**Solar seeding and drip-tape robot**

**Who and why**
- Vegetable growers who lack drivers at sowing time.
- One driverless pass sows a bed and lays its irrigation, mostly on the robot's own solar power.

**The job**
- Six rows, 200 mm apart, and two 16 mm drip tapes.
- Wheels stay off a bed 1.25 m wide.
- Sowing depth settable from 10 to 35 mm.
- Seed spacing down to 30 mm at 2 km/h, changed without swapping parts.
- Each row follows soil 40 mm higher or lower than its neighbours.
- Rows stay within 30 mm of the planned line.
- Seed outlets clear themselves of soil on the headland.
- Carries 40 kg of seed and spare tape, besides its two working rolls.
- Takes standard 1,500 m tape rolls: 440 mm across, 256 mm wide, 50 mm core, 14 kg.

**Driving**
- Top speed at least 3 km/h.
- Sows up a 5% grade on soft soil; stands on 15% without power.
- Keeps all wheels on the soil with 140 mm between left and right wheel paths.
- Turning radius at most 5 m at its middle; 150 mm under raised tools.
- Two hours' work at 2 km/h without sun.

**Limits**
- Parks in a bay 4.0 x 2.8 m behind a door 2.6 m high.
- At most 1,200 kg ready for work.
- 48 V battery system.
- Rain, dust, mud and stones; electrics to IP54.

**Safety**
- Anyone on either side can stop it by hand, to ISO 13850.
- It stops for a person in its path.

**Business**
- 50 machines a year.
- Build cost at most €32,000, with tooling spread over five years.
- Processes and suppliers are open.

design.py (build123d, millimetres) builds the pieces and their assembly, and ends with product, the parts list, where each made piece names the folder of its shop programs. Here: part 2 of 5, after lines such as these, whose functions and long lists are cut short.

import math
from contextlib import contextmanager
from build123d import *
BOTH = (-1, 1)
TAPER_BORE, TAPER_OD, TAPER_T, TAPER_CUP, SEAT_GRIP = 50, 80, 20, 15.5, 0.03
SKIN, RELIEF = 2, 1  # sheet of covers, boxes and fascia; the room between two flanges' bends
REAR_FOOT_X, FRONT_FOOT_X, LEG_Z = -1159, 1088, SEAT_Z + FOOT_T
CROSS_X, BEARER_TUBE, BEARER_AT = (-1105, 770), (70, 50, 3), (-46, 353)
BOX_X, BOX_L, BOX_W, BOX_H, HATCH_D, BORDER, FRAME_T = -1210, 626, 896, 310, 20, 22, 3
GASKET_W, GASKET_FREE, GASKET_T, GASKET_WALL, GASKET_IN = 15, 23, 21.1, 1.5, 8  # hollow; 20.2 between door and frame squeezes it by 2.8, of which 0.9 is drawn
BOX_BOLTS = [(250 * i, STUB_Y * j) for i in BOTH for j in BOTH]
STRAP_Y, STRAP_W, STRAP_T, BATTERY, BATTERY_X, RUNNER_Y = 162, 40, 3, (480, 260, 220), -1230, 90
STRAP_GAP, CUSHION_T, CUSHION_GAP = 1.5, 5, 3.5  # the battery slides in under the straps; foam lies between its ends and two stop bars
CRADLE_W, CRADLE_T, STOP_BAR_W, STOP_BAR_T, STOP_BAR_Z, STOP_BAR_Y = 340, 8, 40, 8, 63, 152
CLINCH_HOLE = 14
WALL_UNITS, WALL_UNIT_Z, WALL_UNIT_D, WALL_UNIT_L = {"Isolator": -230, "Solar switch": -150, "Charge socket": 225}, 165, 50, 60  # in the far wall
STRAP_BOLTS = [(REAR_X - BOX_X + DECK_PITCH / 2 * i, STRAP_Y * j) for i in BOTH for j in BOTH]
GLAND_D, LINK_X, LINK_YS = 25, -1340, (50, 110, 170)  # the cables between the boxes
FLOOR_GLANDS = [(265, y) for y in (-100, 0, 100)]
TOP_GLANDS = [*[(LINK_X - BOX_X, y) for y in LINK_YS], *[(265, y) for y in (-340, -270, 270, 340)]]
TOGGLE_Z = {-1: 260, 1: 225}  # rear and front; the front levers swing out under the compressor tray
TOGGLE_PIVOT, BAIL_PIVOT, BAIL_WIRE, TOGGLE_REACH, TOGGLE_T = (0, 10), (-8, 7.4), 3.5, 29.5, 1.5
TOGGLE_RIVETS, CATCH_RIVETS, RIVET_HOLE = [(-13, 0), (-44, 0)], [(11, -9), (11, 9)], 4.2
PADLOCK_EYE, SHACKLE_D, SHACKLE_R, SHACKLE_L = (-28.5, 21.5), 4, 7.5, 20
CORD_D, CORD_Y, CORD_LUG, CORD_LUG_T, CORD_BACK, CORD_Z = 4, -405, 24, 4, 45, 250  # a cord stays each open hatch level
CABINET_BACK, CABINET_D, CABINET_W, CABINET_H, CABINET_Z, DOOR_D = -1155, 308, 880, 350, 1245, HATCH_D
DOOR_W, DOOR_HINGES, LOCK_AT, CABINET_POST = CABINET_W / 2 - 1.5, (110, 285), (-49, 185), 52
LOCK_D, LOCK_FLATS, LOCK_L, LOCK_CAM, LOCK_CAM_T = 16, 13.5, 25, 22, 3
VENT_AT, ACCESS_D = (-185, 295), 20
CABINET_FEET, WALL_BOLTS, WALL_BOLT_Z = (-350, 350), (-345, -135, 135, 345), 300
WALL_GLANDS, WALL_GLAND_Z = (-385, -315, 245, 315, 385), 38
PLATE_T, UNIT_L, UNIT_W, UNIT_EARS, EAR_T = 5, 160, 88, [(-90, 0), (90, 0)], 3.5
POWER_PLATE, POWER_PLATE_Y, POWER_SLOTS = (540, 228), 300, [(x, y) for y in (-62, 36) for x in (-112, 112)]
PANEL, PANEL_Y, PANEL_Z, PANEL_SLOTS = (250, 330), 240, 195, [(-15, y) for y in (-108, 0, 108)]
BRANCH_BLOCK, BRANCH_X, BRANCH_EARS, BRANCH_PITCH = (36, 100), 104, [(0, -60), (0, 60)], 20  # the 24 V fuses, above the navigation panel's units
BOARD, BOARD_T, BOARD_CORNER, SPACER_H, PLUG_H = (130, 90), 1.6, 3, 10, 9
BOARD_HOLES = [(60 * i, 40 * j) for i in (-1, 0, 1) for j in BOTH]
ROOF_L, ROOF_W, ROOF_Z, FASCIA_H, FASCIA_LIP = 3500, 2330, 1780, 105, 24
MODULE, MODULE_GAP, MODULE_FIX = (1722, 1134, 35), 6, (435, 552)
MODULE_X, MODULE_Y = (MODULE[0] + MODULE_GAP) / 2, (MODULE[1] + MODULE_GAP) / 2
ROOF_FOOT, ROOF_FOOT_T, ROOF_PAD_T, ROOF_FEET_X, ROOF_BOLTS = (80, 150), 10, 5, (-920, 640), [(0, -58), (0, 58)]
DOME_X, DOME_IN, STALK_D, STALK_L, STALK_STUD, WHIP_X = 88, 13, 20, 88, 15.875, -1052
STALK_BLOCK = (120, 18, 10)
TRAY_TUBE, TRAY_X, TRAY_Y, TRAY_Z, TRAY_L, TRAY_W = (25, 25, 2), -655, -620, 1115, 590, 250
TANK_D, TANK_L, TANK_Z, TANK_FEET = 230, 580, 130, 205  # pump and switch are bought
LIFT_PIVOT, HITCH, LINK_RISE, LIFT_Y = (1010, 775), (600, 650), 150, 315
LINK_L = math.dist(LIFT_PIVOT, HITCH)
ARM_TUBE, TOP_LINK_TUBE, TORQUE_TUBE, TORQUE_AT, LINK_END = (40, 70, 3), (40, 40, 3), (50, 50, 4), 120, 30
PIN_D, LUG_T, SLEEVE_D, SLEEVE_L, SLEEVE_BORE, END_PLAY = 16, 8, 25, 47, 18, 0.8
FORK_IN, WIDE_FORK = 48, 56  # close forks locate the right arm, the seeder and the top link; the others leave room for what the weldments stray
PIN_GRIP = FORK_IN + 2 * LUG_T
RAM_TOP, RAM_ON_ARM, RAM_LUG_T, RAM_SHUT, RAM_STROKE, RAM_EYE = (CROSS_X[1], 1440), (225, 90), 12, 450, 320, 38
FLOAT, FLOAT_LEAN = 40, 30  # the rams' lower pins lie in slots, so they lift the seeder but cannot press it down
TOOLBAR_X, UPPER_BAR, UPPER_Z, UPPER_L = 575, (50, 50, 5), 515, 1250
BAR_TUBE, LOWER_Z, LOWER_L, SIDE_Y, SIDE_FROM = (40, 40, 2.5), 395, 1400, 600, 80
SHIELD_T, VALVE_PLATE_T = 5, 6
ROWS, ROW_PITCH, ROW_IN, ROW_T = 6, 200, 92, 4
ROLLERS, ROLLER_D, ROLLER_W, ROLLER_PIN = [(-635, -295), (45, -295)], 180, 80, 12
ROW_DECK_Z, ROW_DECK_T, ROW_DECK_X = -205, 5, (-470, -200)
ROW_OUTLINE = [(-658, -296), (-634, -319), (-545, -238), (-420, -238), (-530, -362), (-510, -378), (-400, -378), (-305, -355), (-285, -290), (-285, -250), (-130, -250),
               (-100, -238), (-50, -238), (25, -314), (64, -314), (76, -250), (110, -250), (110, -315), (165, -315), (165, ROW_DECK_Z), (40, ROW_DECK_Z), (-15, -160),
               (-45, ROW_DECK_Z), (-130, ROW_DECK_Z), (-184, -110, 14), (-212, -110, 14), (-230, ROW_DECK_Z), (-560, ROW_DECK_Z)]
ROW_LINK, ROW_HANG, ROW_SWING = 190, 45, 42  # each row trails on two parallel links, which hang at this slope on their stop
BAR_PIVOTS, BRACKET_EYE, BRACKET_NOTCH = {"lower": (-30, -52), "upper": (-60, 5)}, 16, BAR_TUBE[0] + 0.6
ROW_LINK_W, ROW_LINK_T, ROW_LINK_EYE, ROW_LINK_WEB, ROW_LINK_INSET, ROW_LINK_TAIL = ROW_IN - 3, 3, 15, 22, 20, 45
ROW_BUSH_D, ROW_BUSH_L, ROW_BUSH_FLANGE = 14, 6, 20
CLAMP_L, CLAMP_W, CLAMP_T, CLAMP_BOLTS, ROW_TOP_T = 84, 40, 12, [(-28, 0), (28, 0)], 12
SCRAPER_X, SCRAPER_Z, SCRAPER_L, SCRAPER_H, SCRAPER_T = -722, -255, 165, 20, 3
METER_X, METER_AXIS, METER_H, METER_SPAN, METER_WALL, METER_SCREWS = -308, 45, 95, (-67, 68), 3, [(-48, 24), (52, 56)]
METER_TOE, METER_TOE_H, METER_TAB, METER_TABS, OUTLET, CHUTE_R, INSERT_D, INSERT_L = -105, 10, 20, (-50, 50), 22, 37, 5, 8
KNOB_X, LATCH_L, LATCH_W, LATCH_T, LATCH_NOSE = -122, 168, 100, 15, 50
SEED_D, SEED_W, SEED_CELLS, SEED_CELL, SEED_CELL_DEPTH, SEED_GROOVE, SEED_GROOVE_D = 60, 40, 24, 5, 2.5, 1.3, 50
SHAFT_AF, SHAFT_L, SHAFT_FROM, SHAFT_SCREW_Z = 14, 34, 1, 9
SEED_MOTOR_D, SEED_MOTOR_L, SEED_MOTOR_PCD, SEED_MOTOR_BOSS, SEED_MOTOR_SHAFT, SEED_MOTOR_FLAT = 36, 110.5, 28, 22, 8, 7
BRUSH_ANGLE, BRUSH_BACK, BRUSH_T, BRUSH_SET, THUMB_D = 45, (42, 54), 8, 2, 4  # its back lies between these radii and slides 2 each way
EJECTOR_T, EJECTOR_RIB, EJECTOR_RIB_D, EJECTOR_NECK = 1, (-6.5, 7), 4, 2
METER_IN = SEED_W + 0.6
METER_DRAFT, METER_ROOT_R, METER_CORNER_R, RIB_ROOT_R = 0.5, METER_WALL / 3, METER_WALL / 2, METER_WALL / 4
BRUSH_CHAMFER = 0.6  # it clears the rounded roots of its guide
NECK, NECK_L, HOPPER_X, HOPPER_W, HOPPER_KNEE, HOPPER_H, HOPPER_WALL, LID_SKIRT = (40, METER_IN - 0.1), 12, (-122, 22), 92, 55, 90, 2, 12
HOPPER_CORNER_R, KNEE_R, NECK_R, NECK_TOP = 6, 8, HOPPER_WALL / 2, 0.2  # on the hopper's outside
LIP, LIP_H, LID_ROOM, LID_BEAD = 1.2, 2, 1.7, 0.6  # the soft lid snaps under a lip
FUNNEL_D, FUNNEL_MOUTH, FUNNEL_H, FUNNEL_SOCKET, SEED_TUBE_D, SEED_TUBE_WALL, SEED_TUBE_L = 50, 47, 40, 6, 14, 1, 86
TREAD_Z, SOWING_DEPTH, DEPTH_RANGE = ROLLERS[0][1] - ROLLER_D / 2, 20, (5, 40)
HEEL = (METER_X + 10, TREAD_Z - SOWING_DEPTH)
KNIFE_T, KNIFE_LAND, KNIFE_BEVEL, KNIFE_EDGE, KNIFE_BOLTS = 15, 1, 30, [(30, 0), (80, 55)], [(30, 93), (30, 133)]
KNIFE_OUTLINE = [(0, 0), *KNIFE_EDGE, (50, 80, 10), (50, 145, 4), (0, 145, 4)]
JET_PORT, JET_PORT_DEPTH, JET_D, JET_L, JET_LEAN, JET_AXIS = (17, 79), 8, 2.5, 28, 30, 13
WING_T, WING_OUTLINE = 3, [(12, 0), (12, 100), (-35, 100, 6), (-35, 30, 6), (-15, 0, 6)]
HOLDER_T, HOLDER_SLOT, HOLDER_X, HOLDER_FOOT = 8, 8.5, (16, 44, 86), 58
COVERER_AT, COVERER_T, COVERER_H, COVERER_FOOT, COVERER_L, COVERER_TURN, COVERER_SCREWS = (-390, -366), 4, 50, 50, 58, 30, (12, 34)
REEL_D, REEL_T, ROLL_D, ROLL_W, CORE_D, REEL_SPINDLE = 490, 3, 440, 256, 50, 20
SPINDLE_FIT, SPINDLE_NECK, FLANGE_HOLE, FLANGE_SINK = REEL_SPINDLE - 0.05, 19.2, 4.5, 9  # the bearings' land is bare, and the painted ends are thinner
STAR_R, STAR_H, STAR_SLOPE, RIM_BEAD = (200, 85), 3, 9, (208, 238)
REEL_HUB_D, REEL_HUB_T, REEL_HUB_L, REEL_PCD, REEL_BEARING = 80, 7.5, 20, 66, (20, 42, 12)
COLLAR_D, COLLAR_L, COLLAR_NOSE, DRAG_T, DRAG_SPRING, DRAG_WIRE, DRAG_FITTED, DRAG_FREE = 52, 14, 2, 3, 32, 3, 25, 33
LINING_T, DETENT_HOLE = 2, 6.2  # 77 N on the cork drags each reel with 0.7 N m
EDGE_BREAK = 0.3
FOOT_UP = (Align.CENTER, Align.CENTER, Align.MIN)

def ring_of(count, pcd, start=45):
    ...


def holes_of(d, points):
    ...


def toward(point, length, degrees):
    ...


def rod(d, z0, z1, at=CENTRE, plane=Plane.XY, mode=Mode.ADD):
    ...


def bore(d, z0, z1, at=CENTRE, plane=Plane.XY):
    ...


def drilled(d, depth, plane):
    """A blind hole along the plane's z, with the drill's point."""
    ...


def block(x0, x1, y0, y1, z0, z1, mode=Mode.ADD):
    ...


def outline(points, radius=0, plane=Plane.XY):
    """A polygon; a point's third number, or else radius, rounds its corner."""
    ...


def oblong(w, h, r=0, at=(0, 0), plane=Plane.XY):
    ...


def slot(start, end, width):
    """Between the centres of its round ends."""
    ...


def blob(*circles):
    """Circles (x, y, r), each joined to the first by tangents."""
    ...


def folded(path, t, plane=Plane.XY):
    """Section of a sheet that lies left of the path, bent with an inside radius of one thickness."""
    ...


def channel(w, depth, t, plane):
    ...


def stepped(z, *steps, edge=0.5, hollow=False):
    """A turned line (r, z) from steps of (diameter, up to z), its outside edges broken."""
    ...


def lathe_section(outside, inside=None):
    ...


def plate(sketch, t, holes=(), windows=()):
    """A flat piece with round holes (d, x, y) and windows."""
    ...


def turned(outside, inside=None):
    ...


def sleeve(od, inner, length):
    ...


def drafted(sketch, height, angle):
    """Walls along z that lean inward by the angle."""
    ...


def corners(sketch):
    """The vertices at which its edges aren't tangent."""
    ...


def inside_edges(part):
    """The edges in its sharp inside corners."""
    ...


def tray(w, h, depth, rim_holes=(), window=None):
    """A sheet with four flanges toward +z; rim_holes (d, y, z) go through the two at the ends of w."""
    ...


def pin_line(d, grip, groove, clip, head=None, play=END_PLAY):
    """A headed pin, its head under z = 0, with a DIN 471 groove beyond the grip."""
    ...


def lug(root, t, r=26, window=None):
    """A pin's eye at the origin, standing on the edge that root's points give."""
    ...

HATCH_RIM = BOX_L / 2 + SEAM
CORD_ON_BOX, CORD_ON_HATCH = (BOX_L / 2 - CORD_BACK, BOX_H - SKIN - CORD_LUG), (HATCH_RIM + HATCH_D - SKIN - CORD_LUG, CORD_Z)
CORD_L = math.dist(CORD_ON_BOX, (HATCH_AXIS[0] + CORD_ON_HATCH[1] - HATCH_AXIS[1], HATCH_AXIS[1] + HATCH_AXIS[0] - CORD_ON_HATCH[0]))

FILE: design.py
def make_box_shell():
    with BuildPart() as part:
        extrude(folded([(BOX_W / 2, 0), (BOX_W / 2, BOX_H), (-BOX_W / 2, BOX_H), (-BOX_W / 2, 0)], SKIN, Plane.YZ), BOX_L / 2, both=True)
        bore(GLAND_D + 0.5, BOX_H - SKIN, BOX_H, TOP_GLANDS)
        bore(WALL_UNIT_D + 0.5, -BOX_W, 0, [(x, WALL_UNIT_Z) for x in WALL_UNITS.values()], Plane.XZ)
        bore(RIVET_HOLE, -BOX_W, BOX_W, [(i * (HATCH_RIM - TOGGLE_REACH + x), TOGGLE_Z[i]) for i in BOTH for x, _ in TOGGLE_RIVETS], Plane.XZ)
    return part.part


def make_box_floor():
    return plate(oblong(BOX_L, BOX_W - 2 * SKIN), SKIN, holes_of(11, BOX_BOLTS + STRAP_BOLTS) + holes_of(GLAND_D + 0.5, FLOOR_GLANDS))


def make_box_frame():
    w, h = BOX_W - 2 * SKIN, BOX_H - 2 * SKIN
    edge = outline([(-w / 2, -h / 2), (w / 2, -h / 2), (w / 2, h / 2, SKIN), (-w / 2, h / 2, SKIN)])
    return plate(edge, FRAME_T, windows=[oblong(w - 2 * BORDER, h - 2 * BORDER, 10)])


def gasket(w, h):
    w, h = w - 2 * GASKET_IN, h - 2 * GASKET_IN

    def band(inset):
        return plate(oblong(w - 2 * inset, h - 2 * inset), GASKET_T - 2 * inset, windows=[oblong(w - 2 * (GASKET_W - inset), h - 2 * (GASKET_W - inset))])

    with BuildPart() as part:
        add(band(0))
        with Locations((0, 0, GASKET_WALL)):
            add(band(GASKET_WALL), mode=Mode.SUBTRACT)
    return part.part


def hatch(toggle_z):
    return tray(BOX_W, BOX_H, HATCH_D, [(RIVET_HOLE, toggle_z - BOX_H / 2 + y, HATCH_D - x) for x, y in CATCH_RIVETS])


def make_cord_lug():
    return plate(outline([(-CORD_LUG, -22), (9, -8, 8), (9, 8, 8), (-CORD_LUG, 22)]), CORD_LUG_T, [(CORD_D + 1, 0, 0)])


def make_stay_cord():
    """It hangs slack from a knot behind each lug."""
    (xa, za), (xb, zb), knot, out = CORD_ON_BOX, CORD_ON_HATCH, CORD_LUG_T / 2 + 4.4, -10
    low = (za + zb + xb - xa - CORD_L) / 2
    with BuildPart() as part:
        with BuildLine() as path:
            FilletPolyline((xa, knot, za), (xa, out, za), (xa, out, low), (xb, out, low), (xb, out, zb), (xb, knot, zb), radius=6)
        with BuildSketch(Plane((xa, knot, za), z_dir=(0, 1, 0))):
            Circle(CORD_D / 2)
        sweep(path=path.wire())
        with Locations((xa, knot, za), (xb, knot, zb)):
            Sphere(5)
    return part.part


# The toggle latch lies on z = 0, and its bail reaches toward +x
def make_toggle_base():
    with BuildPart() as part:
        extrude(oblong(57, 17.6, 3, (-22.5, 0)), TOGGLE_T)
        extrude(outline([(-6, 0), (6, 0), (6, 16, 5.5), (-6, 16, 5.5)], 0, Plane.XZ), 8.8, both=True)
        block(-6, 6, -7.3, 7.3, TOGGLE_T, 16, Mode.SUBTRACT)
        rod(4, -11, 11, [TOGGLE_PIVOT], Plane.XZ)
        extrude(outline([(-33, 0), (-24, 0), (-24, 26, 4), (-33, 26, 4)], 0, Plane.XZ), TOGGLE_T / 2, both=True)  # the padlock's tongue
        bore(5, -2, 2, [PADLOCK_EYE], Plane.XZ)
        bore(4.5, 0, TOGGLE_T, TOGGLE_RIVETS)
    return part.part


def make_toggle_lever():
    with BuildPart() as part:
        extrude(outline([(8, 18, 7), (8, 2, 7), (-12, 3.5, 4), (-42, 15), (-57, 16.5), (-57, 18)], 0, Plane.XZ), 10.5, both=True)
        block(-60, 9, -9, 9, 0, 16.5, Mode.SUBTRACT)
        block(0, 9, -9, 9, 0, 18, Mode.SUBTRACT)
        block(-38, -21, -1.3, 1.3, 0, 18, Mode.SUBTRACT)
        bore(4.1, -11, 11, [TOGGLE_PIVOT], Plane.XZ)
        bore(BAIL_WIRE + 0.1, -11, 11, [BAIL_PIVOT], Plane.XZ)
        bore(9, 16, 18, TOGGLE_RIVETS)
    return part.part


def make_toggle_bail():
    (x, z), y, end = BAIL_PIVOT, 13.3, TOGGLE_REACH + BAIL_WIRE / 2
    with BuildPart() as part:
        with BuildLine() as path:
            FilletPolyline((x, -9, z), (x, -y, z), (end, -y, z), (end, y, z), (x, y, z), (x, 9, z), radius=2.5)
        with BuildSketch(Plane((x, -9, z), z_dir=(0, 1, 0))):
            Circle(BAIL_WIRE / 2)
        sweep(path=path.wire())
    return part.part


def make_catch_plate():
    with BuildPart() as part:
        extrude(oblong(16.6, 30, 2, (8.5, 0)), TOGGLE_T)
        extrude(outline([(3, 0), (-TOGGLE_T, 0, 1), (-TOGGLE_T, 15, 4.5), (3.5, 15), (3.5, 13.5), (0, 13.5, 3), (0, TOGGLE_T), (3, TOGGLE_T)], 0, Plane.XZ), 7.7, both=True)
        bore(4.5, 0, TOGGLE_T, CATCH_RIVETS)
    return part.part


def make_shackle():
    """One of its legs stands on the z axis."""
    with BuildPart() as part:
        with BuildLine(Plane.XZ) as path:
            Line((0, -SHACKLE_L), (0, 0))
            RadiusArc((0, 0), (2 * SHACKLE_R, 0), SHACKLE_R)
            Line((2 * SHACKLE_R, 0), (2 * SHACKLE_R, -SHACKLE_L))
        with BuildSketch(Plane.XY.offset(-SHACKLE_L)):
            Circle(SHACKLE_D / 2)
        sweep(path=path.wire())
    return part.part


def make_padlock():
    with BuildPart() as part:
        extrude(oblong(30, 13, 5, (SHACKLE_R, 0), Plane.XY.offset(-14)), -26)
        bore(SHACKLE_D, -SHACKLE_L, 0, [(0, 0), (2 * SHACKLE_R, 0)])
    return part.part


def make_blind_rivet():
    grip = TOGGLE_T + SKIN
    return turned([(2.1, -grip - 4), (2.9, -grip - 1.6), (2.9, -grip), (2, -grip), (2, 0), (4.2, 0), (4.2, 0.6), (1.2, 1.7)])


def lock_section(play=0, at=(0, 0)):
    with BuildSketch() as sketch:
        with Locations(at):
            Circle((LOCK_D + play) / 2)
            Rectangle(2 * LOCK_D, LOCK_FLATS + play, mode=Mode.INTERSECT)
    return sketch.sketch


def make_lock_barrel():
    with BuildPart() as part:
        extrude(lock_section(), -LOCK_L)
        rod(19, 0, 2)
        chamfer(part.edges().group_by(Axis.Z)[-1], 0.8)
        bore(11.1, -LOCK_L, 2)
    return part.part


def make_lock_plug():
    with BuildPart() as part:
        rod(11, -LOCK_L - 0.2, 2)
        block(-1.1, 1.1, -3.4, 3.4, -14, 2, Mode.SUBTRACT)
    return part.part


def make_lock_cam():
    """With its screw. It reaches along +x, behind the strike on the cabinet's post, and its ramp draws the doors in."""
    with BuildPart() as part:
        extrude(outline([(-6.5, -6.5, 6), (LOCK_CAM, -6.5, 3), (LOCK_CAM, 6.5, 3), (-6.5, 6.5, 6)]), -LOCK_CAM_T)
        extrude(outline([(0, 0), (-6.5, 0), (-6.5, 0.7 - LOCK_CAM_T)], 0, Plane.YZ.offset(8)), LOCK_CAM, mode=Mode.SUBTRACT)
        extrude(hexagon(7), -LOCK_CAM_T - 3.5)
    return part.part


def make_battery():
    with BuildPart() as part:
        extrude(oblong(*BATTERY[:2], 10), BATTERY[2])
        fillet(part.edges().group_by(Axis.Z)[-1], 5)
        rod(20, BATTERY[2], BATTERY[2] + 14, [(-200, s * 80) for s in BOTH])
    return part.part


STRAP_INSIDE, STRAP_END, STRAP_H = BATTERY[1] / 2 + 1, STRAP_Y + 18, TRAY_TUBE[1] + BATTERY[2] + STRAP_GAP
RUNNER_L = BATTERY[0] + 2 * (CUSHION_GAP - CRADLE_T)


def make_battery_strap():
    hat = [(-STRAP_END, 0), (-STRAP_INSIDE, 0), (-STRAP_INSIDE, STRAP_H), (STRAP_INSIDE, STRAP_H), (STRAP_INSIDE, 0), (STRAP_END, 0)]
    with BuildPart() as part:
        extrude(folded(hat, STRAP_T, Plane.YZ), STRAP_W / 2, both=True)
        bore(CLINCH_HOLE, 0, STRAP_T, [(0, s * STRAP_Y) for s in BOTH])
    return part.part


def make_battery_cradle():
    """It closes the runners' ends; the battery slides between its ears."""
    half, top = CRADLE_W / 2, STOP_BAR_Z + STOP_BAR_W / 2
    side = [(half, 0), (half, top, 5), (STRAP_INSIDE, top, 5), (STRAP_INSIDE, TRAY_TUBE[1])]
    return plate(outline(side + [(-x, *rest) for x, *rest in side[::-1]]), CRADLE_T, [(8, s * STOP_BAR_Y, STOP_BAR_Z) for s in BOTH])


def make_stop_bar():
    return plate(oblong(CRADLE_W, STOP_BAR_W), STOP_BAR_T, [(9, s * STOP_BAR_Y, 0) for s in BOTH])


def make_cushion():
    return plate(oblong(BATTERY[1] - 20, STOP_BAR_W), CUSHION_T)


def wall_barrel():
    """The threaded body of a switch or socket, with its terminals at the inner end."""
    rod(WALL_UNIT_D, -WALL_UNIT_L, 0)
    rod(WALL_UNIT_D + 14, 0, 8)


def make_wall_switch():
    with BuildPart() as part:
        wall_barrel()
        rod(44, 8, 16)
        extrude(oblong(14, 52, 5, plane=Plane.XY.offset(16)), 18)
        bore(7, -7, 7, [(16, 26)], Plane.YZ)  # for a padlock
    return part.part


def make_charge_socket():
    with BuildPart() as part:
        wall_barrel()
        revolve(lathe_section([(28, 8), (28, 24), (24, 28)]), Axis.Z)  # its cap
    return part.part


def ears(slots):
    return [(4, x + dx, y + dy) for x, y in slots for dx, dy in UNIT_EARS]


POWER_BOLTS = [(x, y - POWER_PLATE_Y) for x, y in BOX_BOLTS if y > 0]


def make_power_plate():
    return plate(oblong(*POWER_PLATE, 6), PLATE_T, ears(POWER_SLOTS) + holes_of(CLINCH_HOLE, POWER_BOLTS))


PANEL_BOLTS = [(11, WALL_BOLT_Z - PANEL_Z, y - PANEL_Y) for y in WALL_BOLTS if y > 0]


def make_navigation_panel():
    return plate(oblong(*PANEL, 6), PLATE_T, ears(PANEL_SLOTS) + PANEL_BOLTS + [(4, BRANCH_X + x, y) for x, y in BRANCH_EARS])


def make_control_panel():
    return plate(oblong(*PANEL, 6), PLATE_T, ears(PANEL_SLOTS[:2]) + PANEL_BOLTS + [(3, PANEL_SLOTS[2][0] + x, PANEL_SLOTS[2][1] + y) for x, y in BOARD_HOLES])


def electric_unit(height, fins=0, can=0):
    """A cased unit on a foot with two ears, with cooling fins or a round can on top."""
    with BuildPart() as part:
        extrude(oblong(2 * UNIT_EARS[1][0] + 16, UNIT_W, 5), EAR_T)
        extrude(oblong(UNIT_L, UNIT_W, 5), height)
        bore(4.5, 0, EAR_T, UNIT_EARS)
        for k in range(fins):
            y = (k + 0.5) * (UNIT_W - 8) / fins - (UNIT_W - 8) / 2
            block(-70, 10, y - 2, y + 2, height, height + 12)
        if can:
            rod(60, height, height + can, [(-35, 0)])
    return part.part


def make_branch_fuses():
    with BuildPart() as part:
        extrude(oblong(BRANCH_BLOCK[0], 2 * BRANCH_EARS[1][1] + 16, 5), EAR_T)
        extrude(oblong(*BRANCH_BLOCK, 5), UNIT_HEIGHTS["Branch fuses"])
        bore(4.5, 0, EAR_T, BRANCH_EARS)
    return part.part


def make_controller_board():
    return plate(oblong(*BOARD, BOARD_CORNER), BOARD_T, holes_of(3.2, BOARD_HOLES))


def make_board_spacer():
    with BuildPart() as part:
        extrude(hexagon(5.5), SPACER_H)
        rod(3, -4.5, 0)
        bore(3, SPACER_H - 6, SPACER_H)
    return part.part


def make_gland():
    # its rubber insert, which shuts the bore round the cables, isn't drawn
    with BuildPart() as part:
        extrude(hexagon(30), 7)
        rod(28, 7, 30)
        fillet(part.edges().sort_by(Axis.Z)[-1], 4)
        rod(GLAND_D, -10, 0)
        bore(17, -10, 30)
    return part.part


def make_vent():
    with BuildPart() as part:
        extrude(hexagon(32), 5)
        rod(34, 5, 15)
        fillet(part.edges().sort_by(Axis.Z)[-1], 3)
        rod(GLAND_D, -10, 0)
        bore(17, -10, 9)
        with PolarLocations(16, 8), Locations((0, 0, 7.5)):
            Box(4, 6, 3, mode=Mode.SUBTRACT)
    return part.part


def make_cabinet_shell():
    """Its back lies on x = 0."""
    with BuildPart() as part:
        extrude(folded([(-CABINET_D, -CABINET_W / 2), (0, -CABINET_W / 2), (0, CABINET_W / 2), (-CABINET_D, CABINET_W / 2)], SKIN), CABINET_H)
        bore(11, -SKIN, 0, [(y, WALL_BOLT_Z) for y in WALL_BOLTS], Plane.YZ)
        bore(GLAND_D + 0.5, -SKIN, 0, [(y, WALL_GLAND_Z) for y in WALL_GLANDS], Plane.YZ)
        bore(GLAND_D + 0.5, 0, CABINET_W, [VENT_AT], Plane.XZ)
    return part.part


CABINET_BOLTS = [(REAR_FOOT_X + BEARER_AT[0] - CABINET_BACK, y) for y in CABINET_FEET]


def cabinet_lid(holes):
    y = CABINET_W / 2 - SKIN
    return plate(outline([(-CABINET_D, -y), (-SKIN, -y, SKIN), (-SKIN, y, SKIN), (-CABINET_D, y)]), SKIN, holes)


def make_cabinet_floor():
    return cabinet_lid([*[(GLAND_D + 0.5, LINK_X - CABINET_BACK, y) for y in LINK_YS], *holes_of(11, CABINET_BOLTS)])


def make_cabinet_frame():
    w, h = CABINET_W - 2 * SKIN, CABINET_H - 2 * SKIN
    opening = (w - CABINET_POST) / 2 - BORDER
    with BuildPart() as part:
        add(plate(oblong(w, h), FRAME_T, windows=[oblong(opening, h - 2 * BORDER, 10, (s * (CABINET_POST + opening) / 2, 0)) for s in BOTH]))
        extrude(oblong(CABINET_POST, 24, 4, (-10, LOCK_AT[1] - CABINET_H / 2)), FRAME_T)  # the lock's strike
    return part.part


def make_lock_door():
    """Its rim closes over the other door's tab."""
    return tray(DOOR_W, CABINET_H, DOOR_D, window=lock_section(0.3, (LOCK_AT[0] + (CABINET_W - DOOR_W) / 2, LOCK_AT[1] - CABINET_H / 2)))


# ---------------------------------------------------------------- roof

FASCIA_L = ROOF_L / 2 - FASCIA_LIP - 2
RAIL_L = ROOF_W - 2 * SKIN
RAIL_HOLES = [RAIL_L / 2 + i * MODULE_Y + j * MODULE_FIX[1] for i in BOTH for j in BOTH]
STALK = stepped(-12, (8, -2.5), (6.2, 0), (STALK_D, STALK_L), (13, STALK_L + 4), (STALK_STUD, STALK_L + 16), edge=1), None  # M8 below, 5/8-11 UNC above


def folded_fascia(antenna):
    """It runs along x from the middle seam; its web lies on z = 0."""
    with BuildPart() as part:
        extrude(channel(FASCIA_H, FASCIA_LIP, SKIN, Plane.YZ), FASCIA_L, dir=(1, 0, 0))
        block(FASCIA_L, ROOF_L / 2 - 1, 2 * SKIN + RELIEF - FASCIA_H / 2, FASCIA_H / 2 - 2 * SKIN - RELIEF, 0, SKIN)  # it closes the corner
        if antenna:
            bore(9, -FASCIA_H, FASCIA_H, [(DOME_X - 1, DOME_IN)], Plane.XZ)
    return part.part


def side_fascia(antenna):
    with BuildPart() as part:
        add(folded_fascia(antenna))
        chamfer(part.edges().filter_by(Axis.X).group_by(Axis.Z)[-1], EDGE_BREAK)
    return part.part


def make_end_fascia():
    # in two halves, butt-welded and ground flush
    with BuildPart() as part:
        extrude(channel(FASCIA_H, FASCIA_LIP, SKIN, Plane.YZ), RAIL_L / 2, dir=(1, 0, 0))
    return part.part


def make_stalk_block():
    return plate(oblong(*STALK_BLOCK[:2]), STALK_BLOCK[2], [(8, 0, 0)])


def make_roof_foot():
    return plate(oblong(*ROOF_FOOT, 6), ROOF_FOOT_T, holes_of(10, ROOF_BOLTS))


MODULE_HOLES = [(i * MODULE_FIX[0], j * MODULE_FIX[1]) for i in BOTH for j in BOTH]


def make_module_frame():
    length, width, high = MODULE
    with BuildPart() as part:
        extrude(oblong(length, width), high)
        block(30 - length / 2, length / 2 - 30, 30 - width / 2, width / 2 - 30, 0, high - 6, Mode.SUBTRACT)
        block(11 - length / 2, length / 2 - 11, 11 - width / 2, width / 2 - 11, high - 2, high, Mode.SUBTRACT)
        block(-20, 20, -50, 50, 10, high - 6)  # junction box
        bore(8, 0, 14, MODULE_HOLES)  # rivet nuts in the fixing holes of a hollow frame
    return part.part


def make_module_cells():
    return plate(oblong(MODULE[0] / 2 - 28, MODULE[1] - 32), 1.5)


def make_dome():
    with BuildPart() as part:
        revolve(outline([(0, 0), (18, 0), (24, 10), (75, 20), (75, 27, 3), (48, 42, 60), (0, 45)], 0, Plane.XZ), Axis.Z)
        rod(12, -8, 18, [(42, 0)])  # TNC socket
        bore(STALK_STUD, 0, 18)
    return part.part


def make_whip():
    return turned([(50, 0), (50, 8), (30, 20), (11, 28), (11, 75), (6, 82), (6, 135), (2.5, 140), (2.5, 430), (6, 432), (6, 488), (3, 490)])


# ---------------------------------------------------------------- compressor

TANK_BOLTS = [(i * TANK_FEET, j * TRAY_W / 2) for i in BOTH for j in BOTH]
PUMP_X, PUMP_Z, SWITCH_X, PORT_D, PORT_PITCH = 70, TANK_Z + TANK_D / 2 + 85, -170, 13.157, 1.337  # the port is G1/4
PUMP_BOLTS = [(100 * i, 68 * j) for i in BOTH for j in BOTH]


def make_air_receiver():
    with BuildPart() as part:
        rod(TANK_D, -TANK_L / 2, TANK_L / 2, [(0, TANK_Z)], Plane.YZ)
        fillet(part.edges().filter_by(GeomType.CIRCLE), 85)
        for x in (-TANK_FEET, TANK_FEET):
            extrude(outline([(-138, 0), (138, 0), (138, 12), (112, 12), (92, 75), (-92, 75), (-112, 12), (-138, 12)], 0, Plane.YZ.offset(x)), 24, both=True)
        for x, _ in PUMP_BOLTS[::2]:
            block(PUMP_X + x - 16, PUMP_X + x + 16, -55, 55, TANK_Z + 90, PUMP_Z - 70)
            block(PUMP_X + x - 16, PUMP_X + x + 16, -78, 78, PUMP_Z - 76, PUMP_Z - 64)
        bore(6, PUMP_Z - 76, PUMP_Z - 64, [(PUMP_X + x, y) for x, y in PUMP_BOLTS])
        rod(24, TANK_Z + 100, PUMP_Z - 50, [(SWITCH_X, 0)])
        bore(PORT_D, PUMP_Z - 64, PUMP_Z - 50, [(SWITCH_X, 0)])
        bore(8, 0, 12, TANK_BOLTS)
        rod(16, 2, TANK_Z)
        rod(10, -45, 0, [(0, 8)], Plane.XZ)  # drain cock
    return part.part


def make_pump_heads():
    with BuildPart() as part:
        block(-120, 120, -78, 78, -64, -58)
        for x in (-90, 90):
            rod(110, x - 40, x + 40, plane=Plane.YZ)
            for rib in (x - 25, x, x + 25):
                rod(114, rib - 3, rib + 3, plane=Plane.YZ)
            block(x - 30, x + 30, -45, 45, -60, -30)
            for k in range(5):
                block(x - 36, x + 36, -36, 36, 50 + 9 * k, 55 + 9 * k)
            rod(56, 30, 90, [(x, 0)])
        bore(6.6, -64, -58, PUMP_BOLTS)
    return part.part


def make_pump_motor():
    with BuildPart() as part:
        rod(100, -50, 50, plane=Plane.YZ)
        block(-40, 40, -25, 25, 40, 75)
    return part.part


def make_pressure_switch():
    with BuildPart() as part:
        rod(PORT_D, -10, 0)
        rod(26, 0, 30)
        extrude(oblong(80, 60, 8, plane=Plane.XY.offset(30)), 70)
        rod(16, -100, 70, [(0, 15)], Plane.YZ)
        rod(36, -10, 70, [(55, 0)])  # regulator
        rod(56, 0, 32, [(-85, 45)], Plane.XZ)  # gauge
    return part.part


# ---------------------------------------------------------------- lift

LINK_SLEEVE = stepped(0, (SLEEVE_D - 0.1, SLEEVE_L)), stepped(0, (SLEEVE_BORE - SEAT_GRIP, SLEEVE_L), hollow=True)
LINK_PIN = pin_line(PIN_D, PIN_GRIP, 15.2, 1.3), None
LONG_LINK_PIN = pin_line(PIN_D, WIDE_FORK + 2 * LUG_T, 15.2, 1.3), None
LINK_HOLES = [(SLEEVE_D, LINK_END), (SLEEVE_D, LINK_END + LINK_L)]


def make_ram_lug():
    """The ram's pin stands at the upper end of its slot."""
    z, width = -RAM_ON_ARM[1] - 15, PIN_D + 0.4
    return lug([(-40, z), (70, z)], RAM_LUG_T, 24, slot(*[toward((0, 0), far, FLOAT_LEAN - 90) for far in (0.25, FLOAT - 0.25)], width))


def make_hitch_lug():
    z = UPPER_Z + UPPER_BAR[1] - HITCH[1]
    return lug([(-27, z), (27, z)], LUG_T, 24)


def make_mast():
    x, top, foot = TOOLBAR_X - HITCH[0], UPPER_Z + UPPER_BAR[1] - HITCH[1] - LINK_RISE, LOWER_Z - HITCH[1] - LINK_RISE
    return lug([(x - 62, top), (x - 35, foot), (x, foot), (x, top), (x + UPPER_BAR[0], top)], LUG_T, 24)


# ---------------------------------------------------------------- seeder

ROLLER_AXLE = pin_line(ROLLER_PIN, ROW_IN + 2 * ROW_T, 11.5, 1.3), None
ROLLER_RIM = stepped(0, (SEED_D, SEED_W), edge=0.3)
ROLLER_GROOVE = [(d / 2, (SEED_W + s * SEED_GROOVE) / 2) for d, s in ((SEED_D, -1), (SEED_GROOVE_D, -1), (SEED_GROOVE_D, 1), (SEED_D, 1))]
SEED_ROLLER = ROLLER_RIM[:2] + ROLLER_GROOVE + ROLLER_RIM[2:], stepped(0, (SEED_MOTOR_D, 4), (SHAFT_AF + 0.2, SEED_W), edge=0.8, hollow=True)
TUBE_R, TUBE_BORE_R = SEED_TUBE_D / 2, SEED_TUBE_D / 2 - SEED_TUBE_WALL
SEED_FUNNEL = ([(TUBE_R + 1.7, 0), (TUBE_R + 2, 0.3), (TUBE_R + 2, FUNNEL_SOCKET + 2), (FUNNEL_D / 2, FUNNEL_H - 3), (FUNNEL_D / 2, FUNNEL_H)],
               [(TUBE_R + 0.4, 0), (TUBE_R + 0.1, 0.3), (TUBE_R + 0.1, FUNNEL_SOCKET), (TUBE_BORE_R, FUNNEL_SOCKET), (TUBE_BORE_R, FUNNEL_SOCKET + 2), (FUNNEL_MOUTH / 2, FUNNEL_H)])
ROW_PIVOTS = {name: toward(pivot, -ROW_LINK, ROW_HANG) for name, pivot in BAR_PIVOTS.items()}
OPENER_TRAVEL = [SOWING_DEPTH - depth for depth in DEPTH_RANGE[::-1]]
JET_MOUTH = toward(JET_PORT, -JET_L, 90 - JET_LEAN)
BRUSH_SCREW = sum(BRUSH_BACK) / 2
VALVE_Y, DRIVER_Y = -ROW_PITCH, ROW_PITCH
VALVE_SCREWS = [(0, -50), (0, 50)]


def make_corner_plate():
    return plate(outline([(0, 0), (0, 128, 15), (-70, 128, 45), (-70, 0)]), LUG_T)


def make_side_shield():
    return plate(outline([(0, 0), (-150, 0), (-150, -200, 10), (-30, -200, 10), (0, -150, 20)]), SHIELD_T)


def make_seed_motor():
    with BuildPart() as part:
        rod(SEED_MOTOR_D, 14 - SEED_MOTOR_L, 0)
        rod(32, -SEED_MOTOR_L, 0)  # encoder
        block(-7.5, 7.5, 4.7, 9.7, -SEED_MOTOR_L - 4.5, -SEED_MOTOR_L)  # plug
        rod(SEED_MOTOR_BOSS, 0, 2.5)
        bore(SEED_MOTOR_SHAFT + 0.2, -7, 2.5)
        bore(3, -7, 0, ring_of(4, SEED_MOTOR_PCD))
    return part.part


def make_seed_motor_shaft():
    with BuildPart() as part:
        revolve(lathe_section(stepped(-7, (SEED_MOTOR_SHAFT - 0.02, 20), edge=0.4)), Axis.Z)
        block(-SEED_MOTOR_SHAFT, SEED_MOTOR_SHAFT, SEED_MOTOR_FLAT - SEED_MOTOR_SHAFT / 2, SEED_MOTOR_SHAFT, 5, 20, Mode.SUBTRACT)
    return part.part


def make_seed_shaft():
    """It stays on the motor; the seed roller slides off it by hand."""
    with BuildPart() as part:
        extrude(hexagon(SHAFT_AF), SHAFT_L)
        bore(SEED_MOTOR_SHAFT, 0, SHAFT_L)
        bore(4, -SHAFT_AF, 0, [(0, SHAFT_SCREW_Z)], Plane.XZ)
    return part.part


def bent_rod(d, wall, first, radius, second):
    """Along +z, then a quarter turn toward +x."""
    with BuildPart() as part:
        with BuildLine(Plane.XZ) as path:
            FilletPolyline((0, 0), (0, first + radius), (radius + second, first + radius), radius=radius)
        with BuildSketch():
            Circle(d / 2)
            if wall:
                Circle(d / 2 - wall, mode=Mode.SUBTRACT)
        sweep(path=path.wire())
    return part.part


def make_valve_plate():
    return plate(oblong(34, 120, 4), VALVE_PLATE_T, holes_of(4, VALVE_SCREWS))


def make_air_valve():
    with BuildPart() as part:
        block(-15, 15, -58, 58, 0, 25)
        block(-13, 13, -15, 15, 25, 55)  # coil
        rod(11, -23, -15, [(14 * (k - 2.5), 13) for k in range(ROWS)], Plane.YZ)
        rod(15, 15, 27, [(-25, 13)], Plane.YZ)
        bore(4.5, 0, 25, VALVE_SCREWS)
    return part.part


def make_seed_driver():
    with BuildPart() as part:
        extrude(oblong(60, 116, 5), 25)
        rod(11, -38, -30, [(14 * (k - 2.5), 13) for k in range(ROWS)], Plane.YZ)
        rod(15, 30, 42, [(30, 13)], Plane.YZ)
        bore(4.5, 0, 25, VALVE_SCREWS)
    return part.part

def make_row_side():
    """The seat in its hump meets the bracket when the row has risen all the way."""
    seat = toward(ROW_PIVOTS["lower"], ROW_LINK, ROW_HANG - ROW_SWING)
    holes = [*holes_of(ROLLER_PIN + 0.2, [*ROLLERS, *ROW_PIVOTS.values()]), (26, -385, -275), (10, -345, -325), *[(5.5, COVERER_AT[0] - x, COVERER_AT[1]) for x in COVERER_SCREWS]]
    return plate(outline(ROW_OUTLINE, 6), ROW_T, [*holes, (2 * BRACKET_EYE, *seat)])


def make_row_bracket():
    """Its notch saddles the row bar."""
    lower, upper = BAR_PIVOTS.values()
    front, top = (CLAMP_L / 2 - BRACKET_EYE, -4), upper[1] + BRACKET_EYE
    with BuildSketch() as sketch:
        add(blob(*[(*p, BRACKET_EYE) for p in (lower, upper, front)]))
        add(outline([lower, front, (CLAMP_L / 2, front[1]), (CLAMP_L / 2, top, 6), (upper[0], top), upper]))
        Rectangle(BRACKET_NOTCH, top, align=(Align.CENTER, Align.MIN), mode=Mode.SUBTRACT)
    return plate(sketch.sketch, ROW_T, holes_of(ROLLER_PIN + 0.2, (lower, upper)))


def row_link(tail):
    """A channel from its pivot on the bracket along x. The flat on a tail bears under the row top when the row hangs."""
    half, under = ROW_LINK_W / 2, ROW_LINK_WEB + ROW_LINK_EYE
    up = Vector(toward((0, 0), 1, 90 + ROW_HANG))
    with BuildPart() as part:
        extrude(channel(ROW_LINK_W, under, ROW_LINK_T, Plane((ROW_LINK_INSET, ROW_LINK_WEB, 0), x_dir=(0, 0, -1), z_dir=(-1, 0, 0))), ROW_LINK - 2 * ROW_LINK_INSET, dir=(1, 0, 0))
        with BuildSketch(Plane.XY.offset(-half), Plane.XY.offset(half - ROW_LINK_T)):
            add(slot((-tail, 0), (ROW_LINK, 0), 2 * ROW_LINK_EYE))
        extrude(amount=ROW_LINK_T)
        bore(ROW_BUSH_D - SEAT_GRIP, -half, half, [(0, 0), (ROW_LINK, 0)])
        if tail:
            split(bisect_by=Plane(up * (-ROW_TOP_T - BAR_PIVOTS["lower"][1]), z_dir=up), keep=Keep.BOTTOM)
    return part.part


def make_lower_row_link():
    return row_link(ROW_LINK_TAIL)


def make_upper_row_link():
    return row_link(0)


def make_row_bush():
    return turned([(ROW_BUSH_D / 2, -ROW_BUSH_L), (ROW_BUSH_D / 2, 0), (ROW_BUSH_FLANGE / 2, 0), (ROW_BUSH_FLANGE / 2, 1)], [(ROLLER_PIN / 2, -ROW_BUSH_L), (ROLLER_PIN / 2, 1)])


def make_row_top():
    return plate(oblong(CLAMP_L, ROW_IN), ROW_TOP_T, holes_of(10, CLAMP_BOLTS))


def make_row_clamp():
    return plate(oblong(CLAMP_L, CLAMP_W, 5), CLAMP_T, holes_of(11, CLAMP_BOLTS))


def make_row_deck():
    """About the seed tube."""
    return plate(oblong(ROW_DECK_X[1] - ROW_DECK_X[0], ROW_IN, 0, (sum(ROW_DECK_X) / 2 - METER_X, 0)), ROW_DECK_T, [(9, KNOB_X, 0)],
                 [oblong(OUTLET + 0.4, METER_IN + 0.4, 1), *[oblong(METER_TAB + 0.4, METER_WALL + 0.6, 0, (x, (METER_IN + METER_WALL) / 2)) for x in METER_TABS]])


def make_seed_funnel():
    return turned(*SEED_FUNNEL)


def make_seed_tube():
    """It ends between the knife's wings, clear of the soil."""
    return sleeve(SEED_TUBE_D, 2 * TUBE_BORE_R, SEED_TUBE_L)


def make_air_elbow():
    with BuildPart() as part:
        rod(5, -4, 0)
        extrude(hexagon(8), 4)
        rod(12.8, 4, JET_AXIS)
        rod(12.6, -6, 21, [(0, JET_AXIS)], Plane.YZ)
        bore(2.5, -4, JET_AXIS)
        bore(6.2, -2, 21, [(0, JET_AXIS)], Plane.YZ)
    return part.part


def knife_blank():
    """The notch in its back is square to the air jet."""
    lean = math.radians(JET_LEAN)
    corner = toward(JET_MOUTH, 6, -JET_LEAN)
    notch = [(0, corner[1] + corner[0] * math.tan(lean)), corner, (0, corner[1] - corner[0] / math.tan(lean))]
    return plate(outline(KNIFE_OUTLINE + notch), KNIFE_T)


def make_knife():
    """Its raked edge rides over stones. On the headland a puff of air from its heel, down and to the rear, clears the soil from between its wings."""
    (x0, y0), (x1, y1) = KNIFE_EDGE
    edge = Plane((x0, y0, KNIFE_T / 2), x_dir=(y0 - y1, x1 - x0, 0), z_dir=(x1 - x0, y1 - y0, 0))
    run = (KNIFE_T - KNIFE_LAND) / 2 / math.tan(math.radians(KNIFE_BEVEL))
    with BuildPart() as part:
        add(knife_blank())
        for s in BOTH:
            extrude(outline([(0, s * KNIFE_LAND / 2), (run, s * KNIFE_T / 2), (0, s * KNIFE_T / 2)], 0, edge), 200, both=True, mode=Mode.SUBTRACT)
        bore(8, 0, KNIFE_T, KNIFE_BOLTS)
        bore(5, KNIFE_T - JET_PORT_DEPTH, KNIFE_T, [JET_PORT])
        bore(JET_D, 0, JET_L, plane=Plane((*JET_MOUTH, KNIFE_T / 2), z_dir=(*toward((0, 0), 1, 90 - JET_LEAN), 0)))
    return part.part


def make_knife_wing():
    return plate(outline(WING_OUTLINE), WING_T)


def make_knife_holder():
    """The knife's bolts slide in its slot to set the sowing depth."""
    (back, front, root), top = HOLDER_X, ROW_DECK_Z - ROW_DECK_T - HEEL[1]
    ends = [(x, z + travel - math.copysign(HOLDER_SLOT / 2 - 4, travel)) for (x, z), travel in zip(KNIFE_BOLTS, OPENER_TRAVEL)]
    return plate(outline([(back, HOLDER_FOOT, 8), (front, HOLDER_FOOT, 8), (root, top), (back, top)]), HOLDER_T, windows=[slot(*ends, HOLDER_SLOT)])


def make_coverer():
    """A pair of them draws the soil back over the seed, ahead of the rear roller."""
    knee = (COVERER_FOOT, 0)
    with BuildPart() as part:
        extrude(folded([(0, 0), knee, toward(knee, COVERER_L, COVERER_TURN)], COVERER_T), COVERER_H / 2, both=True)
        bore(5, -COVERER_T, 0, [(x, 0) for x in COVERER_SCREWS], Plane.XZ)
    return part.part


def make_scraper():
    y = ROW_IN / 2 + ROW_T + SCRAPER_T
    return plate(folded([(SCRAPER_L, y), (0, y), (0, -y), (SCRAPER_L, -y)], SCRAPER_T), SCRAPER_H)


def make_roller_rim():
    return sleeve(ROLLER_D, ROLLER_D - 20, ROLLER_W)


def make_roller_centre():
    hub = (ROW_IN - 1 - ROLLER_W) / 2
    return turned([(15, -hub), (15, 24), (ROLLER_D / 2 - 10, 14), (ROLLER_D / 2 - 10, ROLLER_W - 14), (15, ROLLER_W - 24), (15, ROLLER_W + hub)],
                  [(ROLLER_PIN / 2, -hub), (ROLLER_PIN / 2, ROLLER_W + hub)])


def meter_plate(tabs=()):
    """The meter's side, about the seed tube's mouth, with the toe that the latch presses and tabs into the deck."""
    x0, x1 = METER_SPAN
    under = [p for x in tabs for p in ((x - METER_TAB / 2, 0), (x - METER_TAB / 2, -4), (x + METER_TAB / 2, -4), (x + METER_TAB / 2, 0))]
    return outline([(METER_TOE, 0), *under, (x1, 0), (x1, METER_H, 40), (x0, METER_H, 12), (x0, METER_TOE_H, 2), (METER_TOE, METER_TOE_H, 4)])


def meter_side(inset):
    x0, x1 = METER_SPAN
    foot = max(METER_WALL - inset, METER_CORNER_R)
    return outline([(x0 + inset, inset, foot), (x1 - inset, inset, foot), (x1 - inset, METER_H - inset, 40 - inset), (x0 + inset, METER_H - inset, 12 - inset)])


def meter_room(grow):
    """The brush's guide, the room for the roller with its neck and outlet, and behind the brush a wide chute in which no seed is pinched."""
    axis, low = (0, METER_AXIS), 4 - 0.4 * grow
    with BuildSketch() as sketch:
        with Locations(axis):
            Circle(CHUTE_R + grow)
            Rectangle(METER_H, BRUSH_T + 0.6 + 2 * grow, rotation=BRUSH_ANGLE, align=(Align.MIN, Align.CENTER))
            Rectangle(2 * CHUTE_R, 4 * CHUTE_R, align=(Align.MIN, Align.CENTER), mode=Mode.INTERSECT)
        add(meter_side(METER_WALL - grow / 2), mode=Mode.INTERSECT)
        with Locations(axis):
            Circle(SEED_D / 2 + 0.3 + grow)
            Rectangle(NECK[0] + 0.2 + 2 * grow, METER_H, align=(Align.CENTER, Align.MIN))
            Rectangle(OUTLET + 2 * grow, METER_H, align=(Align.CENTER, Align.MAX))
        add(outline([axis, (CHUTE_R + grow, METER_AXIS), (CHUTE_R + grow, low + CHUTE_R - OUTLET / 2), (OUTLET / 2 + grow, low), (0, low)]))
    return sketch.sketch


def ejector_rib(play):
    x, y = EJECTOR_RIB
    with BuildSketch() as sketch:
        with Locations(EJECTOR_RIB):
            Circle((EJECTOR_RIB_D + play) / 2)
            Rectangle(x + OUTLET / 2 + 1, EJECTOR_NECK + play, align=(Align.MAX, Align.CENTER))
    return sketch.sketch


def meter_pockets():
    """The seed's way, open at both ends, and the cored pockets round the two bosses, rounded in their corners and at their floors."""
    with BuildPart() as part:
        with BuildSketch(mode=Mode.PRIVATE) as sketch:
            add(meter_side(METER_WALL))
            add(meter_room(METER_WALL), mode=Mode.SUBTRACT)
            add(meter_room(0))
            fillet(corners(sketch.sketch_local), METER_CORNER_R)
            with Locations(*METER_SCREWS):
                Circle(6, mode=Mode.SUBTRACT)
        drafted(sketch.sketch, METER_IN, -METER_DRAFT)
        fillet(part.edges().group_by(Axis.Z)[0], METER_ROOT_R)
    return part.part


def make_meter():
    """Walls on a back plate: seed falls from the hopper onto the roller, whose cells carry it under the brush and round to the outlet."""
    w, axis = METER_WALL, (0, METER_AXIS)
    with BuildPart() as part:
        extrude(meter_plate(METER_TABS), -w)
        drafted(meter_side(0), METER_IN, METER_DRAFT)
        add(meter_pockets(), mode=Mode.SUBTRACT)
        drafted(ejector_rib(0), METER_IN, METER_DRAFT)
        fillet([edge for edge in inside_edges(part.part) if abs(edge.center().X) < OUTLET], RIB_ROOT_R)
        bore(SEED_MOTOR_BOSS + 0.1, -w, 0, [axis])
        bore(3.4, -w, 0, [(x, y + METER_AXIS) for x, y in ring_of(4, SEED_MOTOR_PCD)])
        extrude(slot(*[toward(axis, BRUSH_SCREW + s * BRUSH_SET, BRUSH_ANGLE) for s in BOTH], THUMB_D + 0.5), -w, mode=Mode.SUBTRACT)
        bore(INSERT_D, METER_IN - INSERT_L, METER_IN, METER_SCREWS)
        with Locations(*[(x, y, -w) for x, y in METER_SCREWS]):
            Cone(INSERT_D / 2 - 0.4, INSERT_D / 2, METER_IN + w - INSERT_L, align=FOOT_UP, mode=Mode.SUBTRACT)
    return part.part


def make_meter_lid():
    return plate(meter_plate(), METER_WALL, holes_of(THUMB_D + 0.5, METER_SCREWS))


def make_seed_roller():
    with BuildPart() as part:
        revolve(lathe_section(*SEED_ROLLER), Axis.Z)
        extrude(hexagon(SHAFT_AF + 0.2), SEED_W, mode=Mode.SUBTRACT)
        for x, y in ring_of(SEED_CELLS, SEED_D, 0):
            drilled(SEED_CELL, SEED_CELL_DEPTH, Plane((x, y, SEED_W / 2), z_dir=(-x, -y, 0)))
    return part.part


def make_ejector():
    """It slides on a rib of the meter. Its finger lies in the roller's groove and turns stuck seed out of the cells."""
    back, floor = 0.2 - OUTLET / 2, SEED_GROOVE_D / 2 + 0.8
    tip, heel = toward((0, METER_AXIS), floor, -67), toward((0, METER_AXIS), floor, -90)
    return plate(outline([(back, 1), (-2, 1, 1), (-2, 10, 3), (*tip, 0.3), heel, (back, 15)]), EJECTOR_T, windows=[ejector_rib(0.5)])


# The brush lies along x from the seed roller's axis
def make_brush_back():
    with BuildPart() as part:
        block(*BRUSH_BACK, -BRUSH_T / 2, BRUSH_T / 2, 0, SEED_W + 0.3)
        chamfer(part.edges().filter_by(Axis.X).group_by(Axis.Z)[0], BRUSH_CHAMFER)
        bore(THUMB_D, 0, 10, [(BRUSH_SCREW, 0)])
    return part.part


def make_bristles():
    with BuildPart() as part:
        block(BRUSH_BACK[0] - 1, BRUSH_BACK[0], -2.5, 2.5, 0.3, SEED_W + 0.3)
        for y in (-2, 0, 2):
            block(SEED_D / 2 + 0.1, BRUSH_BACK[0], y - 0.5, y + 0.5, 0.3, SEED_W + 0.3)
    return part.part


def make_thumb_screw():
    with BuildPart() as part:
        rod(THUMB_D, -10, 0)
        rod(8, 0, 6)
        rod(16, 6, 9.5)
    return part.part


def hopper_rim(inset, z):
    return oblong(HOPPER_X[1] - HOPPER_X[0] - 2 * inset, HOPPER_W - 2 * inset, HOPPER_CORNER_R - inset, (sum(HOPPER_X) / 2, 0), Plane.XY.offset(z))


def funnel(inset):
    """The hopper's outside, or with its wall as inset, its inside. Its front wall is straight; the others bend at neck and knee."""
    def flank(side, neck, rim):
        rise = inset * math.tan(math.atan2(rim - neck, HOPPER_KNEE) / 2)
        return [(side * (neck - inset - 0.2), -NECK_L), (side * (neck - inset), NECK_TOP + rise, NECK_R + inset),
                (side * (rim - inset - 0.6), HOPPER_KNEE + rise, KNEE_R - inset), (side * (rim - inset), HOPPER_H)]

    back, front = flank(-1, NECK[0] / 2, -HOPPER_X[0]), flank(1, NECK[0] / 2, HOPPER_X[1])
    right, left = [flank(s, NECK[1] / 2, HOPPER_W / 2) for s in BOTH]
    with BuildPart() as part:
        extrude(outline([*back, front[-1], front[0]], 0, Plane.XZ), HOPPER_W, both=True)
        extrude(outline(right + left[::-1], 0, Plane.YZ), HOPPER_X[1] - HOPPER_X[0], both=True, mode=Mode.INTERSECT)
        fillet([edge for edge in part.edges() if abs((edge @ 1 - edge @ 0).Z) > 1e-4], HOPPER_CORNER_R - inset)
    return part.part


def make_hopper():
    with BuildPart() as part:
        add(funnel(0))
        extrude(hopper_rim(-LIP, HOPPER_H), -LIP_H)
        fillet(inside_edges(part.part), HOPPER_WALL / 4)
        add(funnel(HOPPER_WALL), mode=Mode.SUBTRACT)
    return part.part


def lid_cap(inset):
    with BuildPart() as part:
        extrude(hopper_rim(inset - HOPPER_WALL - LID_ROOM, -LID_SKIRT), LID_SKIRT + HOPPER_WALL - inset, taper=1)
        fillet(part.edges().group_by(Axis.Z)[-1], HOPPER_WALL + 0.5 - inset)
    return part.part


def make_hopper_lid():
    with BuildPart() as part:
        add(lid_cap(0))
        add(lid_cap(HOPPER_WALL), mode=Mode.SUBTRACT)
        extrude(hopper_rim(-LID_ROOM - 0.5, -LIP_H - 0.2), -3)
        loft([hopper_rim(inset, -LIP_H - drop).face() for inset, drop in ((LID_BEAD - LIP, 0.2), (LID_BEAD - LIP, 1), (-LID_ROOM, 3.2))], ruled=True, mode=Mode.SUBTRACT)
    return part.part


def latch_cap(inset):
    with BuildPart() as part:
        extrude(oblong(LATCH_L - 2 * inset, LATCH_W - 2 * inset, 9 - inset, (LATCH_NOSE - LATCH_L / 2, 0), Plane.XY.offset(-METER_TOE_H)), METER_TOE_H + LATCH_T - inset, taper=2)
        fillet(part.edges().group_by(Axis.Z)[-1], METER_WALL + 1 - inset)
    return part.part


def make_meter_latch():
    """A ribbed cap: its nose bears on the meter's toe and its heel on the row's sides. The knob springs it 0.5, until its boss meets the deck."""
    heel, w = LATCH_NOSE - LATCH_L + 16, METER_WALL
    with BuildPart() as part:
        add(latch_cap(0))
        add(latch_cap(w), mode=Mode.SUBTRACT)
        roof = Plane.XY.offset(LATCH_T - w)
        for s in BOTH:
            extrude(oblong(LATCH_L - 4, 2, 0, (LATCH_NOSE - LATCH_L / 2, s * (METER_IN + w) / 2), roof), w - LATCH_T, taper=0.6)
        extrude(oblong(2, LATCH_W - 4, plane=roof), w - LATCH_T, taper=0.6)
        extrude(outline([(heel, -METER_TOE_H), (LATCH_L, -METER_TOE_H), (LATCH_L, 0), (heel + 10, 0)], 0, Plane.XZ), LATCH_W, both=True, mode=Mode.SUBTRACT)
        with Locations((0, 0, 0.5 - METER_TOE_H)):
            Cone(7.6, 7.9, METER_TOE_H + LATCH_T - w, align=FOOT_UP)
            Cone(4.7, 4.4, METER_TOE_H + LATCH_T, align=FOOT_UP, mode=Mode.SUBTRACT)
    return part.part


def make_star_knob():
    with BuildPart() as part:
        rod(18, 0, 13)
        rod(40, 13, 26)
        bore(12, 13, 26, ring_of(6, 44))
        rod(8, -40, 0)
    return part.part


# ---------------------------------------------------------------- reels

REEL_HUB = (stepped(-25, (CORE_D + 0.04, 0), (REEL_HUB_D, REEL_HUB_T), (52, REEL_HUB_L)),
            stepped(-25, (36, REEL_HUB_L - 1 - REEL_BEARING[2]), (REEL_BEARING[1] - 0.012, REEL_HUB_L), hollow=True))
SPRING_PILOT = DRAG_SPRING - 2 * DRAG_WIRE - 0.2
SPRING_SEAT = (stepped(-1, (SPRING_PILOT, 1), (DRAG_SPRING + 4, DRAG_T), (SPRING_PILOT, DRAG_T + 4), edge=0.3),  # its nose bears on the inner ring
               stepped(-1, (REEL_SPINDLE + 0.3, DRAG_T + 4), edge=0.3, hollow=True))
COLLAR = stepped(0, (SPRING_PILOT, COLLAR_NOSE), (COLLAR_D, COLLAR_NOSE + COLLAR_L)), stepped(0, (REEL_SPINDLE + 0.1, COLLAR_NOSE + COLLAR_L), hollow=True)
COLLAR_MIDDLE = COLLAR_NOSE + COLLAR_L / 2
HUB_OUT = STAR_H + REEL_T + REEL_HUB_L
DRAG_COLLAR_OUT = HUB_OUT + LINING_T + COLLAR_L + COLLAR_NOSE


def star(z):
    """The stiffening star that is pressed into a flange, standing on a height z."""
    def section(inset, lift):
        points, roots = ring_of(5, 2 * (STAR_R[0] - 2.6 * inset), 90), ring_of(5, 2 * (STAR_R[1] - 1.15 * inset), 126)
        return outline([p for pair in zip(points, roots) for p in pair], 0, Plane.XY.offset(z + lift)).face()
    with BuildPart() as part:
        loft([section(0, 0), section(STAR_SLOPE, STAR_H)], ruled=True)
    return part.part


def bead(z):
    """The ring that is pressed round a flange's rim."""
    r0, r1 = RIM_BEAD
    return turned([(r1, z), (r1 - STAR_SLOPE, z + STAR_H)], [(r0, z), (r0 + STAR_SLOPE, z + STAR_H)])


def make_reel_flange():
    with BuildPart() as part:
        rod(REEL_D, 0, REEL_T)
        add([star(REEL_T), bead(REEL_T)])
        add([star(0), bead(0)], mode=Mode.SUBTRACT)
        bore(CORE_D + 0.3, 0, STAR_H + REEL_T)
        with Locations(*[Pos(x, y, STAR_H) * Rot(180, 0, 0) for x, y in ring_of(3, REEL_PCD)]):
            CounterSinkHole(FLANGE_HOLE / 2, FLANGE_SINK / 2, counter_sink_angle=90)
    return part.part


def make_reel_hub():
    with BuildPart() as part:
        revolve(lathe_section(*REEL_HUB), Axis.Z)
        bore(4, 0, REEL_HUB_T, ring_of(3, REEL_PCD))
    return part.part


def make_collar():
    """Set once, it gives the spring its length."""
    with BuildPart() as part:
        revolve(lathe_section(*COLLAR), Axis.Z)
        bore(6, 0, COLLAR_D, [(0, COLLAR_MIDDLE)], Plane.XZ)
    return part.part


def make_drag_collar():
    """It comes off for a new roll, and its pin puts it back in the same place."""
    with BuildPart() as part:
        revolve(lathe_section(*COLLAR), Axis.Z)
        bore(DETENT_HOLE, -COLLAR_D, COLLAR_D, [(0, COLLAR_MIDDLE)], Plane.YZ)
    return part.part


def make_detent_pin():
    grip = COLLAR_D + 3
    with BuildPart() as part:
        revolve(lathe_section(stepped(-grip - 7, (6, 0), (10, 2), edge=0.8)), Axis.Z)
        block(-1.75, 1.75, -4, 4, 2, 10)
        with Locations((0, 2.3, -grip)):
            Sphere(1.25)
        with Locations(Plane.XZ.location * Pos(0, 19, 0)):
            Torus(11.75, 0.75)
    return part.part


def spindle_steps(reel):
    """From its end: a neck, the land for collars and bearings, and a neck on which the handles bite."""
    _, start, _, (first, last) = reel
    land = start - HUB_OUT - DRAG_T - DRAG_FITTED - COLLAR_L - 2, start + ROLL_W + DRAG_COLLAR_OUT
    return [(SPINDLE_NECK, land[0] - first), (SPINDLE_FIT, land[1] - first), (SPINDLE_NECK, last - first)]


def reel_spindle(reel):
    steps = spindle_steps(reel)
    with BuildPart() as part:
        for (d, to), (_, start) in zip(steps, [(0, 0), *steps]):
            rod(d, start, to)
        bore(DETENT_HOLE, -REEL_SPINDLE, REEL_SPINDLE, [(0, steps[1][1] - COLLAR_MIDDLE)], Plane.YZ)
    return part.part
